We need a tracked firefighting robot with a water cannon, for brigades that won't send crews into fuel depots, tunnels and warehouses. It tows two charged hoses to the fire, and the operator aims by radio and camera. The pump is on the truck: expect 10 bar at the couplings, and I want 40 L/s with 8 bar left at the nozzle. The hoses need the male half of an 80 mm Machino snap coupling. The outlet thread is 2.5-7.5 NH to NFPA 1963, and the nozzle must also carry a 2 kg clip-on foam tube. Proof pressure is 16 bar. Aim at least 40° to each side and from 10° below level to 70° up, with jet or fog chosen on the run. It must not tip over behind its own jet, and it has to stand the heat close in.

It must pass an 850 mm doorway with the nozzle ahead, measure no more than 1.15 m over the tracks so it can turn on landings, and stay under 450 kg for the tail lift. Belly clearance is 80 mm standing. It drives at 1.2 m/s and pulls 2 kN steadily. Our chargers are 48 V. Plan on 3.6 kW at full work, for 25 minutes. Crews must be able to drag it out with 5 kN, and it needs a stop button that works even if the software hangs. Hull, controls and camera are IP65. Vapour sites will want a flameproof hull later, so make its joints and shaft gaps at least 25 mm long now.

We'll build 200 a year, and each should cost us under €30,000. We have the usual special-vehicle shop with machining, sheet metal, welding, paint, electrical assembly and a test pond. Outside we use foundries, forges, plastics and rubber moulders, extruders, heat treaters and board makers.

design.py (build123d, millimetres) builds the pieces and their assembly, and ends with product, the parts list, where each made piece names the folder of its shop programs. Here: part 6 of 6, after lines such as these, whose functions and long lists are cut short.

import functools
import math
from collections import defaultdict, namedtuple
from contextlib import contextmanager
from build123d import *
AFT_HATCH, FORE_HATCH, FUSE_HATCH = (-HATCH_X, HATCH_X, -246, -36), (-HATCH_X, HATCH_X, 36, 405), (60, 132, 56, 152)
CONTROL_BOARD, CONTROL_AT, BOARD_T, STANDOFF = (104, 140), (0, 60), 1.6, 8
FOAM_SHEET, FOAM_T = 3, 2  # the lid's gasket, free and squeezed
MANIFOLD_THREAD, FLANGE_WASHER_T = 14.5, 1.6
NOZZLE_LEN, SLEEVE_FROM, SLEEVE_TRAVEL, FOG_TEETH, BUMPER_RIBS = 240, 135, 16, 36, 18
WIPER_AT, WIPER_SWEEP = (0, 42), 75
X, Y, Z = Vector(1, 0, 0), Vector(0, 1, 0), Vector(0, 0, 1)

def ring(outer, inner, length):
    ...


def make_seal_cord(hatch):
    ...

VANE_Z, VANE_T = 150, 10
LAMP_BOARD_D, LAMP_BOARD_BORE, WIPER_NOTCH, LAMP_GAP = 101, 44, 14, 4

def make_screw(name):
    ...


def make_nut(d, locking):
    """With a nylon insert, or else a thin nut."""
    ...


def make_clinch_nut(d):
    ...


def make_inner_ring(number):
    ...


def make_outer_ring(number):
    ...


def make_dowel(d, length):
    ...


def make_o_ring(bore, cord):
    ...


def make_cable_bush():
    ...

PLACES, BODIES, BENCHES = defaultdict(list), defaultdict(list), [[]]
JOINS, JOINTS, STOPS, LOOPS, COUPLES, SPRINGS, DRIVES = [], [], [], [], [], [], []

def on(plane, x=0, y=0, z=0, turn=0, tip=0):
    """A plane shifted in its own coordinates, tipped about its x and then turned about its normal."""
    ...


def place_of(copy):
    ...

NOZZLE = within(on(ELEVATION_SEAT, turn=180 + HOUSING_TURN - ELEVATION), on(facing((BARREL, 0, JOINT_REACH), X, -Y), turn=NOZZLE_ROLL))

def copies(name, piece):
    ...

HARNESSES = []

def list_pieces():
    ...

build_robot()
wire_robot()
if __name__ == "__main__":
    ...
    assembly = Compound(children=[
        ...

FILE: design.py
        *copies("Board spacer", ring(6, 3.2, LAMP_GAP)),  # Board spacer
        *copies("Aft cord", make_seal_cord(AFT_HATCH)),  # Aft cord
        *copies("Fore cord", make_seal_cord(FORE_HATCH)),  # Fore cord
        *copies("Fuse cord", make_seal_cord(FUSE_HATCH)),  # Fuse cord
        *copies("Rotor sleeve", ring(12.4, 7.5, 8)),  # Rotor sleeve
        *copies("Clapper pin", make_dowel(4, 55)),  # Clapper pin
        *copies("Deck dowel", make_dowel(3, 10)),  # Deck dowel
        *copies("Lid spacer", ring(8, 4.3, FOAM_T)),  # Lid spacer
        *copies("Washer M6", ring(12, 6.4, 1.6)),  # Washer M6
        *copies("Washer M8", ring(16, 8.4, FLANGE_WASHER_T)),  # Washer M8
        *copies("Washer M10", ring(20, 10.5, 2)),  # Washer M10
        *copies("Washer M16", ring(30, 17, 3)),  # Washer M16
        *copies("Clinch nut M4", make_clinch_nut(4)),  # Clinch nut M4
        *copies("Clinch nut M5", make_clinch_nut(5)),  # Clinch nut M5
        *copies("Standoff", ring(4.2, 3, STANDOFF)),  # Standoff
        *copies("Jam nut M8", make_nut(8, False)),  # Jam nut M8
        *copies("Cable bush", make_cable_bush()),  # Cable bush
        *copies("Lock nut M10", make_nut(10, True)),  # Lock nut M10
        *copies("Lock nut M16", make_nut(16, True)),  # Lock nut M16
        *copies("O-ring 26x2", make_o_ring(26, 2)),  # O-ring 26x2
        *copies("O-ring 38x2", make_o_ring(38, 2)),  # O-ring 38x2
        *copies("O-ring 46x2", make_o_ring(46, 2)),  # O-ring 46x2
        *copies("O-ring 65x2", make_o_ring(65, 2)),  # O-ring 65x2
        *copies("O-ring 67x3", make_o_ring(67, 3)),  # O-ring 67x3
        *copies("O-ring 70x3", make_o_ring(70, 3)),  # O-ring 70x3
        *copies("O-ring 76x3", make_o_ring(76, 3)),  # O-ring 76x3
        *copies("O-ring 81x4", make_o_ring(81, 4)),  # O-ring 81x4
        *copies("O-ring 82x3", make_o_ring(82, 3)),  # O-ring 82x3
        *copies("O-ring 87x3", make_o_ring(87, 3)),  # O-ring 87x3
        *copies("Inner ring 6208", make_inner_ring("6208")),  # Inner ring 6208
        *copies("Outer ring 6208", make_outer_ring("6208")),  # Outer ring 6208
        *copies("Inner ring 6204", make_inner_ring("6204")),  # Inner ring 6204
        *copies("Outer ring 6204", make_outer_ring("6204")),  # Outer ring 6204
        *copies("Inner ring 6002", make_inner_ring("6002")),  # Inner ring 6002
        *copies("Outer ring 6002", make_outer_ring("6002")),  # Outer ring 6002
        *copies("Inner ring 6815", make_inner_ring("6815")),  # Inner ring 6815
        *copies("Outer ring 6815", make_outer_ring("6815")),  # Outer ring 6815
        *copies("Inner ring 6915", make_inner_ring("6915")),  # Inner ring 6915
        *copies("Outer ring 6915", make_outer_ring("6915")),  # Outer ring 6915
        *copies("Inner ring 6201", make_inner_ring("6201")),  # Inner ring 6201
        *copies("Outer ring 6201", make_outer_ring("6201")),  # Outer ring 6201
        *copies("Inner ring 6805", make_inner_ring("6805")),  # Inner ring 6805
        *copies("Outer ring 6805", make_outer_ring("6805")),  # Outer ring 6805
        *copies("Inner ring 6804", make_inner_ring("6804")),  # Inner ring 6804
        *copies("Outer ring 6804", make_outer_ring("6804")),  # Outer ring 6804
        *copies("Bolt M6x16", make_screw("ISO4017 M6x16")),  # Bolt M6x16
        *copies("Bolt M6x45", make_screw("ISO4017 M6x45")),  # Bolt M6x45
        *copies("Bolt M8x30", make_screw("ISO4017 M8x30")),  # Bolt M8x30
        *copies("Bolt M8x70", make_screw("ISO4017 M8x70")),  # Bolt M8x70
        *copies("Button screw M2.5x6", make_screw("ISO7380 M2.5x6")),  # Button screw M2.5x6
        *copies("Button screw M3x6", make_screw("ISO7380 M3x6")),  # Button screw M3x6
        *copies("Button screw M3x8", make_screw("ISO7380 M3x8")),  # Button screw M3x8
        *copies("Button screw M3x10", make_screw("ISO7380 M3x10")),  # Button screw M3x10
        *copies("Button screw M4x8", make_screw("ISO7380 M4x8")),  # Button screw M4x8
        *copies("Button screw M4x10", make_screw("ISO7380 M4x10")),  # Button screw M4x10
        *copies("Button screw M5x8", make_screw("ISO7380 M5x8")),  # Button screw M5x8
        *copies("Screw M3x6", make_screw("ISO4762 M3x6")),  # Screw M3x6
        *copies("Screw M3x10", make_screw("ISO4762 M3x10")),  # Screw M3x10
        *copies("Screw M4x8", make_screw("ISO4762 M4x8")),  # Screw M4x8
        *copies("Screw M4x10", make_screw("ISO4762 M4x10")),  # Screw M4x10
        *copies("Screw M4x12", make_screw("ISO4762 M4x12")),  # Screw M4x12
        *copies("Screw M4x16", make_screw("ISO4762 M4x16")),  # Screw M4x16
        *copies("Screw M4x60", make_screw("ISO4762 M4x60")),  # Screw M4x60
        *copies("Screw M5x10", make_screw("ISO4762 M5x10")),  # Screw M5x10
        *copies("Screw M5x12", make_screw("ISO4762 M5x12")),  # Screw M5x12
        *copies("Screw M5x20", make_screw("ISO4762 M5x20")),  # Screw M5x20
        *copies("Screw M5x45", make_screw("ISO4762 M5x45")),  # Screw M5x45
        *copies("Screw M10x10", make_screw("ISO4762 M10x10")),  # Screw M10x10
        *copies("Screw M6x8", make_screw("ISO4762 M6x8")),  # Screw M6x8
        *copies("Screw M6x10", make_screw("ISO4762 M6x10")),  # Screw M6x10
        *copies("Screw M6x25", make_screw("ISO4762 M6x25")),  # Screw M6x25
        *copies("Screw M6x95", make_screw("ISO4762 M6x95")),  # Screw M6x95
        *copies("Screw M8x12", make_screw("ISO4762 M8x12")),  # Screw M8x12
        *copies("Screw M8x16", make_screw("ISO4762 M8x16")),  # Screw M8x16
        *copies("Screw M8x25", make_screw("ISO4762 M8x25")),  # Screw M8x25
        *copies("Screw M8x40", make_screw("ISO4762 M8x40")),  # Screw M8x40
        *copies("Screw M10x25", make_screw("ISO4762 M10x25")),  # Screw M10x25
        *copies("Screw M10x35", make_screw("ISO4762 M10x35")),  # Screw M10x35
        *copies("Screw M10x45", make_screw("ISO4762 M10x45")),  # Screw M10x45
        *copies("Screw M12x25", make_screw("ISO4762 M12x25")),  # Screw M12x25
        *copies("Set screw M4x6", make_screw("ISO4026 M4x6")),  # Set screw M4x6
        *copies("Set screw M4x12", make_screw("ISO4026 M4x12")),  # Set screw M4x12
    ])

    product = {
        "name": "Tracked firefighting robot with water monitor",
        "yearly": 200,
        "pieces": list_pieces(),
        "bodies": BODIES, "joins": JOINS, "joints": JOINTS, "stops": STOPS, "loops": LOOPS, "couples": COUPLES, "springs": SPRINGS, "drives": DRIVES,
        "harnesses": HARNESSES,
        "order": BENCHES[0],
        "tools": [{"on": "Nozzle sleeve-1", "at": on(NOZZLE, z=262).origin, "payload_kg": 2}],  # a foam tube
        "show": [{"move": {"left track": 360, "right track": 360, "pan": 140, "elevation": -50}, "seconds": 2},
                 {"move": {"left track": 450, "right track": 270, "slew": -50, "elevation": -30, "tilt": 30, "wiper": -WIPER_SWEEP}, "seconds": 1.5},
                 {"move": {"pattern": SLEEVE_TRAVEL, "slew": 30, "pan": 210, "wiper": 0}, "seconds": 2},
                 {"move": {"pattern": 0, "slew": 0, "elevation": 0, "tilt": 60}, "seconds": 1.5}],
        "spec": {"grams": 405000,
                 "volts": 48, "watts": 3600, "ip": 65,  # hull, control box and camera; the camera's box is only a cover
                 "flows": [{"of": "water", "bar": 10, "in": on(place_of(f"Coupling nose-{k}"), z=95).origin, "out": on(NOZZLE, 40, 0, 250).origin, "bore": 4} for k in (1, 2)],  # 10 bar at the couplings leave 8 at the nozzle
                 "loads": [{"on": "Nozzle body-1", "newtons": 1600, "way": -NOZZLE.z_dir, "at": on(NOZZLE, z=VANE_Z).origin},  # the jet's recoil at 40 l/s
                           {"on": "Tow hook-1", "newtons": 5000, "way": -Y},  # over the drives' peak pull of 4.6 kN
                           *({"in": f"{piece}-1", "bar": 16} for piece in ("Manifold", "Main pipe", "Return bend"))]},
    }
